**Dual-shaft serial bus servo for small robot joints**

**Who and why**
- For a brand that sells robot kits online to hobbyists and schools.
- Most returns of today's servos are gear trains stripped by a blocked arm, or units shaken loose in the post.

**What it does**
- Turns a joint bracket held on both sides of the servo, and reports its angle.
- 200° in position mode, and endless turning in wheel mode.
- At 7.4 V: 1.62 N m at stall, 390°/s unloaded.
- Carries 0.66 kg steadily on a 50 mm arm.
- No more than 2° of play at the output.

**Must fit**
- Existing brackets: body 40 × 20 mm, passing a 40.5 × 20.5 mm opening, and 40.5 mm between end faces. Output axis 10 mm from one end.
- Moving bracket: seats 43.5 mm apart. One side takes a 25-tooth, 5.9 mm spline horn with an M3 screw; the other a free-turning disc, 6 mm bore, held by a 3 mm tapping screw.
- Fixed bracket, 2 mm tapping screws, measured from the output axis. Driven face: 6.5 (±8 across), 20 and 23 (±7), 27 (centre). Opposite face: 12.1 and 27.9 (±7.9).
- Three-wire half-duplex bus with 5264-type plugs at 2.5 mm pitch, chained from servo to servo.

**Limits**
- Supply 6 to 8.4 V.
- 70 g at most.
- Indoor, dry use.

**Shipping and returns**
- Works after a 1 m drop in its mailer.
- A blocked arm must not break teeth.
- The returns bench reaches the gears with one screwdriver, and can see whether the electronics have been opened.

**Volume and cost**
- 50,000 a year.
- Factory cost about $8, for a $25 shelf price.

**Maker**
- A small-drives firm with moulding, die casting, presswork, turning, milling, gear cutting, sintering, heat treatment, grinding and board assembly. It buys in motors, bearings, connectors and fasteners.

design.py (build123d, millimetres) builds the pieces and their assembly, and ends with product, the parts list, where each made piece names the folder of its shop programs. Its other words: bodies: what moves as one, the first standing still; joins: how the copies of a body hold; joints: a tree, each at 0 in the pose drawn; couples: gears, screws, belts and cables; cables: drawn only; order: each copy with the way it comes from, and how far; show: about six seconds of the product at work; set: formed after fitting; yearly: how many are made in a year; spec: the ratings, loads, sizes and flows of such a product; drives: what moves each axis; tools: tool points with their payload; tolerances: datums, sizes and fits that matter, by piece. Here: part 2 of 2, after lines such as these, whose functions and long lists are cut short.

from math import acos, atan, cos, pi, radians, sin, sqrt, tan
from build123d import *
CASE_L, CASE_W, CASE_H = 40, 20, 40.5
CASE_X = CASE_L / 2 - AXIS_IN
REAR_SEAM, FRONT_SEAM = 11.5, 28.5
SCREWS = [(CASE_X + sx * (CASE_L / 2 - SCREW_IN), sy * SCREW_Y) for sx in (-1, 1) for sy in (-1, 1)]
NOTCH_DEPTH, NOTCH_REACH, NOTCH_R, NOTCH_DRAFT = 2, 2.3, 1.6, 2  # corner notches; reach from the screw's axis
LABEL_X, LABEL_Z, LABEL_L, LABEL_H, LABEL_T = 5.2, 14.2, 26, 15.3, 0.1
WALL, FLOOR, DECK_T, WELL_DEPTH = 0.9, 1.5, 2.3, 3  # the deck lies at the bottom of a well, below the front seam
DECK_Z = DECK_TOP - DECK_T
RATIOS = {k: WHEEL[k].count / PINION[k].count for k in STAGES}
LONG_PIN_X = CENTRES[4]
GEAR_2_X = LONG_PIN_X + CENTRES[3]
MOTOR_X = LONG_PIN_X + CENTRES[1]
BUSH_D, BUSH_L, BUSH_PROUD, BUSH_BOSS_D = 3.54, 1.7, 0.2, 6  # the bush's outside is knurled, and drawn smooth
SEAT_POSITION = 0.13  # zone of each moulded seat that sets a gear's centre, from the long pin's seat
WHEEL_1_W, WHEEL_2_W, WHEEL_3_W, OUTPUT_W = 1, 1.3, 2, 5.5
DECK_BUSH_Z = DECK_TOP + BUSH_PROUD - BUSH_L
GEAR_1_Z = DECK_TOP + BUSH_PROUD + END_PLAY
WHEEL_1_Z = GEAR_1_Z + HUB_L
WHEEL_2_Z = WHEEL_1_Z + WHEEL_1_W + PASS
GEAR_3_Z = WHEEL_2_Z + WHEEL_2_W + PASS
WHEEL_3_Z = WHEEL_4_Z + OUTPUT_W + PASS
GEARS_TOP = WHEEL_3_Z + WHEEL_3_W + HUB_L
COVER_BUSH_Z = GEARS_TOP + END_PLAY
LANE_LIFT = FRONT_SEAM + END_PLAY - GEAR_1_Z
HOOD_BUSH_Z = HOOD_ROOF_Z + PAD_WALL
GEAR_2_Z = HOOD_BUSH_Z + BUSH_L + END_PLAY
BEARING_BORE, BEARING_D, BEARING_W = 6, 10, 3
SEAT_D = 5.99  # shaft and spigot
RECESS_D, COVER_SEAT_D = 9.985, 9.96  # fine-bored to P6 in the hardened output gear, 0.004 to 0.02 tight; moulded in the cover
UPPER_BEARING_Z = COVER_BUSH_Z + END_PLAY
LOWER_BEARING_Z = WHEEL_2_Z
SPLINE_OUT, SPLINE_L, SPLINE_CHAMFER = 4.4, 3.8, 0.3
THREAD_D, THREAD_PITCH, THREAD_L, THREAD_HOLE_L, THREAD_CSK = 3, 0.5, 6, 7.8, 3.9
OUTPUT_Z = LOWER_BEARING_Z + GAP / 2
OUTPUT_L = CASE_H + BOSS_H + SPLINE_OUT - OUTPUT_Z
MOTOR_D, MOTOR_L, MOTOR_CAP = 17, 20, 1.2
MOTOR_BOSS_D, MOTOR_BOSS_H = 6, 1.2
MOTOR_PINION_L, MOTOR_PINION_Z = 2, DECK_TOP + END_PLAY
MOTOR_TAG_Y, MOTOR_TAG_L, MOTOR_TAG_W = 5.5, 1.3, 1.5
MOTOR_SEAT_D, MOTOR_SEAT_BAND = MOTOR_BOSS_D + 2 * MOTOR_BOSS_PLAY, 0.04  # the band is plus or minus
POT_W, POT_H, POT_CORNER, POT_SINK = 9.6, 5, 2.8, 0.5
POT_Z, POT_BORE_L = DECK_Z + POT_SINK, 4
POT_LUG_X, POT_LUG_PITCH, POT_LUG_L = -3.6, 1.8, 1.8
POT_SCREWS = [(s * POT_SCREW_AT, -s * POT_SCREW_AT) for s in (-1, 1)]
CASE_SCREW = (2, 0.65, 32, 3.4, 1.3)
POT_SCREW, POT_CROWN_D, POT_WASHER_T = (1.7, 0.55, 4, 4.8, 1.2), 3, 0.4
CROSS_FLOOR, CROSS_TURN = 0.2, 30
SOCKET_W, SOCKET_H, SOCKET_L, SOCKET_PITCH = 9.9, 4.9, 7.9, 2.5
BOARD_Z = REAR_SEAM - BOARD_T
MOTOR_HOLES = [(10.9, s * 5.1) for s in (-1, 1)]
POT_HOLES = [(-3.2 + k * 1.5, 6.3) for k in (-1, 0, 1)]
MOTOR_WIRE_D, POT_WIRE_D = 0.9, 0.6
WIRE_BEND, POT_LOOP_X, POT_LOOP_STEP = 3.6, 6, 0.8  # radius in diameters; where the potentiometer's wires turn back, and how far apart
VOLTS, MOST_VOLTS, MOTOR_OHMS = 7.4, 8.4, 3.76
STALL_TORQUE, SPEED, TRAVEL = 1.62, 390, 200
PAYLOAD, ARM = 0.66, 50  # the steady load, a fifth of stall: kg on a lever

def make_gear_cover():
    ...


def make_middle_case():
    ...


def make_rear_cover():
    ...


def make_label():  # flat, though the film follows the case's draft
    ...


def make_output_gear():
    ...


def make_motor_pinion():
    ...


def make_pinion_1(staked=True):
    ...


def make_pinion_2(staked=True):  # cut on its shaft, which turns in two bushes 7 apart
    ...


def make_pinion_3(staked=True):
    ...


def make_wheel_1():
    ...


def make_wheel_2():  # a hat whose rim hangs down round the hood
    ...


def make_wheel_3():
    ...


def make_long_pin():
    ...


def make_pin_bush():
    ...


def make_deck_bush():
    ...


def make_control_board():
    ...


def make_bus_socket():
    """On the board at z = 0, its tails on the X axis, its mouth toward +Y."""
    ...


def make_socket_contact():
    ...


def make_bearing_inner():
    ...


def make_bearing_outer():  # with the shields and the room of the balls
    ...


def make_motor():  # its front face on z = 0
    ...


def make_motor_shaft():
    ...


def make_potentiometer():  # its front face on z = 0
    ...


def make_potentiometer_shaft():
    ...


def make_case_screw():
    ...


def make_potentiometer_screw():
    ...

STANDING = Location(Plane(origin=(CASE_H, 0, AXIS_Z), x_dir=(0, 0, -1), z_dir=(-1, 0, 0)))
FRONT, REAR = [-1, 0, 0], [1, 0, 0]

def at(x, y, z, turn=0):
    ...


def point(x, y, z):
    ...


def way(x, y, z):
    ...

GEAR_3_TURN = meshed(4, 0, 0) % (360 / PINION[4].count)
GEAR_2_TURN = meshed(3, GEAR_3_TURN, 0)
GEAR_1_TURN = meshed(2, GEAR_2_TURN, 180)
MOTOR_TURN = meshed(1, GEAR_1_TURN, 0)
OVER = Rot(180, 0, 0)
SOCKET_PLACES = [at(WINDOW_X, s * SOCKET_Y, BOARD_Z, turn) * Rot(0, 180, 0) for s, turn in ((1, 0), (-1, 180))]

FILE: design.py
if __name__ == "__main__":
    pin_bush, socket, contact = make_pin_bush(), make_bus_socket(), make_socket_contact()
    case_screw, pot_screw = make_case_screw(), make_potentiometer_screw()
    inner_ring, outer_ring = make_bearing_inner(), make_bearing_outer()
    assembly = Compound(children=[
        STANDING * make_middle_case(),  # Middle case-1
        STANDING * make_gear_cover(),  # Gear cover-1
        STANDING * make_rear_cover(),  # Rear cover-1
        *[at(x, y, CASE_H - NOTCH_DEPTH, CROSS_TURN) * case_screw for x, y in SCREWS],  # Case screw
        at(LABEL_X, CASE_W / 2, LABEL_Z) * Rot(-90, 0, 0) * make_label(),  # Label-1
        at(0, 0, OUTPUT_Z) * make_output_gear(),  # Output gear-1
        *[at(0, 0, z) * inner_ring for z in (UPPER_BEARING_Z, LOWER_BEARING_Z)],  # Bearing inner
        *[at(0, 0, z) * outer_ring for z in (UPPER_BEARING_Z, LOWER_BEARING_Z)],  # Bearing outer
        at(LONG_PIN_X, 0, DECK_BUSH_Z) * make_deck_bush(),  # Deck bush-1
        at(GEAR_2_X, 0, HOOD_BUSH_Z) * pin_bush,  # Pin bush-1
        *[at(x, 0, COVER_BUSH_Z + BUSH_L) * OVER * pin_bush for x in (LONG_PIN_X, GEAR_2_X)],  # Pin bush
        at(LONG_PIN_X, 0, DECK_BUSH_Z) * make_long_pin(),  # Long pin-1
        at(LONG_PIN_X, 0, GEARS_TOP, GEAR_3_TURN) * OVER * make_pinion_3(),  # Third pinion-1
        at(LONG_PIN_X, 0, WHEEL_3_Z + WHEEL_3_W, GEAR_3_TURN) * OVER * make_wheel_3(),  # Third wheel-1
        at(GEAR_2_X, 0, GEAR_2_Z, GEAR_2_TURN) * make_pinion_2(),  # Second pinion-1
        at(GEAR_2_X, 0, WHEEL_2_Z, GEAR_2_TURN) * make_wheel_2(),  # Second wheel-1
        at(LONG_PIN_X, 0, GEAR_1_Z, GEAR_1_TURN) * make_pinion_1(),  # First pinion-1
        at(LONG_PIN_X, 0, WHEEL_1_Z, GEAR_1_TURN) * make_wheel_1(),  # First wheel-1
        at(MOTOR_X, 0, MOTOR_PINION_Z, MOTOR_TURN) * make_motor_pinion(),  # Motor pinion-1
        at(MOTOR_X, 0, DECK_Z) * make_motor(),  # Motor-1
        at(MOTOR_X, 0, DECK_Z) * make_motor_shaft(),  # Motor shaft-1
        at(0, 0, POT_Z) * make_potentiometer(),  # Potentiometer-1
        at(0, 0, POT_Z) * make_potentiometer_shaft(),  # Potentiometer shaft-1
        *[at(x, y, POT_Z - POT_H) * OVER * pot_screw for x, y in POT_SCREWS],  # Potentiometer screw
        at(0, 0, BOARD_Z) * make_control_board(),  # Control board-1
        *[place * socket for place in SOCKET_PLACES],  # Bus socket
        *[place * Pos(k * SOCKET_PITCH, 0, 0) * contact for place in SOCKET_PLACES for k in (-1, 0, 1)],  # Socket contact
    ])


def made(folder, material, finish):
    return {"folder": folder, "material": material, "finish": finish}


def bought(name, material, finish, grams, **more):
    return {"bought": name, "material": material, "finish": finish, "grams": grams, **more}


def forming_thread(size):
    return [{"male": True, "d": size[0], "pitch": -size[1], "from": [0, 0, 0], "to": [0, 0, -size[2]]}]


def gear_hinge(name, x):
    return {"name": name, "type": "hinge", "on": "case", "moves": name, "at": point(x, 0, GEAR_3_Z), "axis": FRONT}


def gear_seats(long_pin_z, output, *others):
    """A moulding's tolerances: it seats on the front seam, and the gears' centres are measured from the long pin's seat."""
    return {"datums": [[CASE_X, (WALL - CASE_W) / 2, FRONT_SEAM], [LONG_PIN_X, 0, long_pin_z], output["at"]],
            "features": [{**seat, "position": SEAT_POSITION} for seat in (output, *others)]}


def motor_wire(hole, side, colour):
    """From an ear of the board, between socket, column and motor, to a tag under the motor."""
    x, y = hole
    low, bend = (FLOOR + DECK_Z - MOTOR_L) / 2, WIRE_BEND * MOTOR_WIRE_D
    return {"d": MOTOR_WIRE_D, "finish": colour, "through": [
        ["case", point(x, y, BOARD_Z), way(0, 0, -1)],
        ["case", point(x, y, low + bend), way(0, 0, -1)],
        ["case", point(x + bend, y, low), way(1, 0, 0)],
        ["case", point(MOTOR_X - MOTOR_TAG_W / 2, side * MOTOR_TAG_Y, low), way(1, 0, 0)]]}


def pot_wire(lug, hole, colour):
    """From a lug of the potentiometer to the board, in a loop of about 30 mm that lets the board lie beside the case."""
    x, y = hole
    lug_y, lug_z, bend = lug * POT_LUG_PITCH, POT_Z - POT_H - POT_LUG_L, WIRE_BEND * POT_WIRE_D
    out_z, turn_r = lug_z - bend, (y - lug_y) / 2
    back_z = out_z - lug * POT_LOOP_STEP
    return {"d": POT_WIRE_D, "finish": colour, "through": [
        ["case", point(POT_LUG_X, lug_y, lug_z), way(0, 0, -1)],
        ["case", point(POT_LUG_X + bend, lug_y, out_z), way(1, 0, 0)],
        ["case", point(POT_LOOP_X, lug_y, out_z), way(1, 0, 0)],
        ["case", point(POT_LOOP_X + turn_r, lug_y + turn_r, (out_z + back_z) / 2), way(0, 1, 0)],
        ["case", point(POT_LOOP_X, y, back_z), way(-1, 0, 0)],
        ["case", point(x + back_z - REAR_SEAM, y, back_z), way(-1, 0, 0)],
        ["case", point(x, y, REAR_SEAM), way(0, 0, -1)]]}


CASE_BLACK = "#1b1c23 plastic"
MOTOR = "brushed DC motor 17 x 20, carbon brushes, 7.4 V, 18400 rpm, stall 1.97 A 7.5 mN m"
POT = "servo potentiometer 5k linear, endless, 215 deg track, flatted 3 mm shaft"
BEARING = "ball bearing MR106ZZ MC5 6 x 10 x 3"
SOCKET = "Molex 5268-03A right-angle socket, 3 pins at 2.5, 3 A"
CONTACTS = [f"Socket contact-{k}" for k in range(1, 7)]
CASE_SCREWS = [f"Case screw-{k}" for k in range(1, 5)]

product = {
    "name": "Dual-shaft serial bus servo",
    "yearly": 50000,
    "pieces": {
        "Gear cover": made("gear_cover", "PA6-GF30", CASE_BLACK),
        "Middle case": made("middle_case", "PA6-GF30", CASE_BLACK),
        "Rear cover": made("rear_cover", "PA6-GF30", CASE_BLACK),
        "Label": made("label", "PET", "#171a20 plastic"),
        "Output gear": {**made("output_gear", "alloy steel 42CrMo4", "steel"),
                        "threads": [{"male": False, "d": THREAD_D, "pitch": THREAD_PITCH, "from": [0, 0, OUTPUT_L], "to": [0, 0, OUTPUT_L - THREAD_L]}]},
        "Motor pinion": made("motor_pinion", "brass C360", "brass"),
        "First wheel": made("first_wheel", "brass C360", "brass"),
        "Second wheel": made("second_wheel", "brass C360", "brass"),
        "Third wheel": made("third_wheel", "alloy steel 42CrMo4", "steel"),
        "First pinion": {**made("first_pinion", "case-hardening steel 16MnCr5", "steel"), "set": True},
        "Second pinion": {**made("second_pinion", "case-hardening steel 16MnCr5", "steel"), "set": True},
        "Third pinion": {**made("third_pinion", "case-hardening steel 16MnCr5", "steel"), "set": True},
        "Long pin": made("long_pin", "bearing steel 100Cr6", "steel"),
        "Deck bush": made("deck_bush", "brass C360", "brass"),
        "Pin bush": made("pin_bush", "brass C360", "brass"),
        "Control board": made("control_board", "FR4", "green plastic"),
        "Motor": bought(MOTOR, "steel", "zinc steel", 17.7),
        "Motor shaft": bought(MOTOR, "steel", "steel", 0.3),
        "Potentiometer": bought(POT, "PBT", "black plastic", 1),
        "Potentiometer shaft": bought(POT, "acetal (POM)", "black plastic", 0.1),
        "Bearing inner": bought(BEARING, "steel", "steel", 0.25),
        "Bearing outer": bought(BEARING, "steel", "steel", 0.45),
        "Bus socket": bought(SOCKET, "PA66", "#d9d3b4 plastic", 0.25),
        "Socket contact": bought(SOCKET, "brass", "tin", 0.03),
        "Case screw": bought("thread-forming pan head screw PB 2 x 32, cross recess", "steel", "blackened steel", 0.75, threads=forming_thread(CASE_SCREW)),
        "Potentiometer screw": bought("thread-forming washer head screw PWB 1.7 x 4, cross recess", "steel", "nickel", 0.14, threads=forming_thread(POT_SCREW)),
    },
    "bodies": {
        "case": ["Middle case-1"],
        "output": ["Output gear-1", "Bearing inner-1", "Bearing outer-2", "Potentiometer shaft-1"],
        "gear 3": ["Third pinion-1", "Third wheel-1"],
        "gear 2": ["Second pinion-1", "Second wheel-1"],
        "gear 1": ["First pinion-1", "First wheel-1"],
        "rotor": ["Motor shaft-1", "Motor pinion-1"],
    },
    "joins": [
        *[[f"{gear} pinion-1", f"{gear} wheel-1", how] for gear in ("First", "Second", "Third") for how in ("press", "stake")],
        ["Motor pinion-1", "Motor shaft-1", "press"],
        ["Deck bush-1", "Middle case-1", "press"],
        ["Pin bush-1", "Middle case-1", "press"],
        ["Pin bush-2", "Gear cover-1", "press"],
        ["Pin bush-3", "Gear cover-1", "press"],
        ["Long pin-1", "Deck bush-1", "press"],
        ["Bearing outer-1", "Gear cover-1", "press"],
        ["Bearing outer-2", "Output gear-1", "press"],
        ["Motor-1", "Middle case-1", "glue"],
        ["Label-1", "Middle case-1", "glue"],
        ["Label-1", "Rear cover-1", "glue"],
        *[[contact, "Control board-1", "solder"] for contact in CONTACTS],
    ],
    "joints": [
        # Position mode's range. Nothing stops the output, and wheel mode turns it endlessly
        {"name": "output", "type": "hinge", "on": "case", "moves": "output", "at": point(0, 0, CASE_H), "axis": FRONT, "range": [-TRAVEL / 2, TRAVEL / 2]},
        gear_hinge("gear 3", LONG_PIN_X),
        gear_hinge("gear 2", GEAR_2_X),
        gear_hinge("gear 1", LONG_PIN_X),
        gear_hinge("rotor", MOTOR_X),
    ],
    "couples": [
        {"follows": "gear 3", "drive": "output", "ratio": -RATIOS[4], "between": ["Third pinion-1", "Output gear-1"]},
        {"follows": "gear 2", "drive": "gear 3", "ratio": -RATIOS[3], "between": ["Second pinion-1", "Third wheel-1"]},
        {"follows": "gear 1", "drive": "gear 2", "ratio": -RATIOS[2], "between": ["First pinion-1", "Second wheel-1"]},
        {"follows": "rotor", "drive": "gear 1", "ratio": -RATIOS[1], "between": ["Motor pinion-1", "First wheel-1"]},
    ],

    "tolerances": {
        "Middle case": gear_seats(DECK_BUSH_Z + BUSH_L / 2,
                                  {"at": [-SEAT_D / 2, 0, LOWER_BEARING_Z + BEARING_W / 2]},
                                  {"at": [GEAR_2_X, 0, HOOD_BUSH_Z + BUSH_L / 2]},
                                  {"at": [MOTOR_X + MOTOR_SEAT_D / 2, 0, DECK_Z + MOTOR_BOSS_H / 2], "size": [-MOTOR_SEAT_BAND, MOTOR_SEAT_BAND]}),
        "Gear cover": gear_seats(COVER_BUSH_Z + BUSH_L / 2,
                                 {"at": [-COVER_SEAT_D / 2, 0, UPPER_BEARING_Z + BEARING_W / 2]},
                                 {"at": [GEAR_2_X, 0, COVER_BUSH_Z + BUSH_L / 2]}),
    },
    "drives": [{"joint": "output", "by": ["Motor-1", "Motor shaft-1"], "rated": round(STALL_TORQUE / 5, 3), "peak": STALL_TORQUE, "speed": SPEED, "brake": False}],
    # Under load the case is screwed into the user's bracket, and the payload hangs on a lever on the spline.
    "tools": [{"on": "Output gear-1", "at": point(0, ARM, OUTPUT_Z + OUTPUT_L - SPLINE_L / 2), "payload_kg": PAYLOAD}],
    # Rails: VBUS, 6 to 8.4 V from either socket, 3 A in all; VM, behind the reverse-polarity MOSFET, 2.2 A at most, with
    # 100 uF and a suppressor that clamps at 11 V; 3.3 V from the regulator, 15 mA. The fuse and the stop are the host's, in the bus supply.
    # Motor: the H-bridge of MOSFETs Q2 to Q5 (5 A), by the thick red and black wires. There is no brake.
    # Potentiometer: ground, the controller's converter and 3.3 V, by the three thin wires.
    # Thermistor, supply divider and a 10 milliohm shunt for the motor's current: on the board, for the controller's cut-outs.
    "cables": [
        motor_wire(MOTOR_HOLES[0], -1, "red plastic"),
        motor_wire(MOTOR_HOLES[1], 1, "black plastic"),
        *[pot_wire(*wire) for wire in zip((-1, 0, 1), POT_HOLES, ("black plastic", "white plastic", "red plastic"))],
    ],
    "order": [
        {"put": ["Middle case-1"]},
        {"put": ["Deck bush-1", "Pin bush-1"], "from": FRONT, "travel": 10},
        {"group": "motor", "steps": [{"put": ["Motor-1", "Motor shaft-1"]}, {"put": ["Motor pinion-1"], "from": FRONT, "travel": 5}]},
        {"put": ["@motor"], "from": REAR, "travel": 25},
        # The gears go in one at a time, each in sight and free to turn into mesh.
        {"group": "gear 1", "steps": [{"put": ["First wheel-1"]}, {"put": ["First pinion-1"], "from": FRONT, "travel": 5}]},
        {"put": ["@gear 1"], "path": [way(0, 0, LANE_LIFT), way(0, 22, 0)]},
        {"put": ["Long pin-1"], "from": FRONT, "travel": 15},
        {"group": "gear 2", "steps": [{"put": ["Second wheel-1"]}, {"put": ["Second pinion-1"], "from": FRONT, "travel": 6}]},
        {"put": ["@gear 2"], "from": FRONT, "travel": 14},
        {"group": "output", "steps": [{"put": ["Output gear-1"]}, {"put": ["Bearing inner-2", "Bearing outer-2"], "from": REAR, "travel": 5}]},
        {"put": ["@output"], "from": FRONT, "travel": 15},
        {"group": "gear 3", "steps": [{"put": ["Third wheel-1"]}, {"put": ["Third pinion-1"], "from": REAR, "travel": 5}]},
        {"put": ["@gear 3"], "from": FRONT, "travel": 19},
        {"group": "gear cover", "steps": [
            {"put": ["Gear cover-1"]},
            {"put": ["Pin bush-2", "Pin bush-3"], "from": REAR, "travel": 13},
            {"put": ["Bearing inner-1", "Bearing outer-1"], "from": REAR, "travel": 14}]},
        {"put": ["@gear cover"], "from": FRONT, "travel": 20},
        # The case is turned over onto its gear cover, and the output's slot, seen through the spigot, is turned to suit the blade.
        # The potentiometer comes with its wires on. These and the motor's wires are soldered to the board while it lies beside the case.
        {"put": ["Potentiometer-1", "Potentiometer shaft-1"], "from": REAR, "travel": 32},
        {"put": ["Potentiometer screw-1", "Potentiometer screw-2"], "from": REAR, "travel": 20},
        {"group": "board", "steps": [
            {"put": ["Control board-1"]},
            {"put": ["Bus socket-1", *CONTACTS[:3]], "from": REAR, "travel": 5},
            {"put": ["Bus socket-2", *CONTACTS[3:]], "from": REAR, "travel": 5}]},
        {"put": ["@board"], "from": REAR, "travel": 12},
        # The motor's wires are soldered to its tags, which lie in the open.
        {"put": ["Rear cover-1"], "from": REAR, "travel": 12},
        {"put": CASE_SCREWS, "from": FRONT, "travel": 40},
        {"put": ["Label-1"], "from": way(0, 1, 0), "travel": 5},
    ],
    "show": [
        {"move": {"output": TRAVEL / 2}, "seconds": 1.2},
        {"move": {"output": -TRAVEL / 2}, "seconds": 2},
        {"move": {"output": -30}, "seconds": 0.8},
        {"move": {"output": 45}, "seconds": 1},
        {"move": {"output": 0}, "seconds": 1},
    ],
    "spec": {"size": [52, CASE_W, CASE_L], "grams": 60, "volts": VOLTS, "watts": round(VOLTS ** 2 / MOTOR_OHMS, 1),
             "loads": [{"joint": "output", "newton_metres": STALL_TORQUE}]},
}
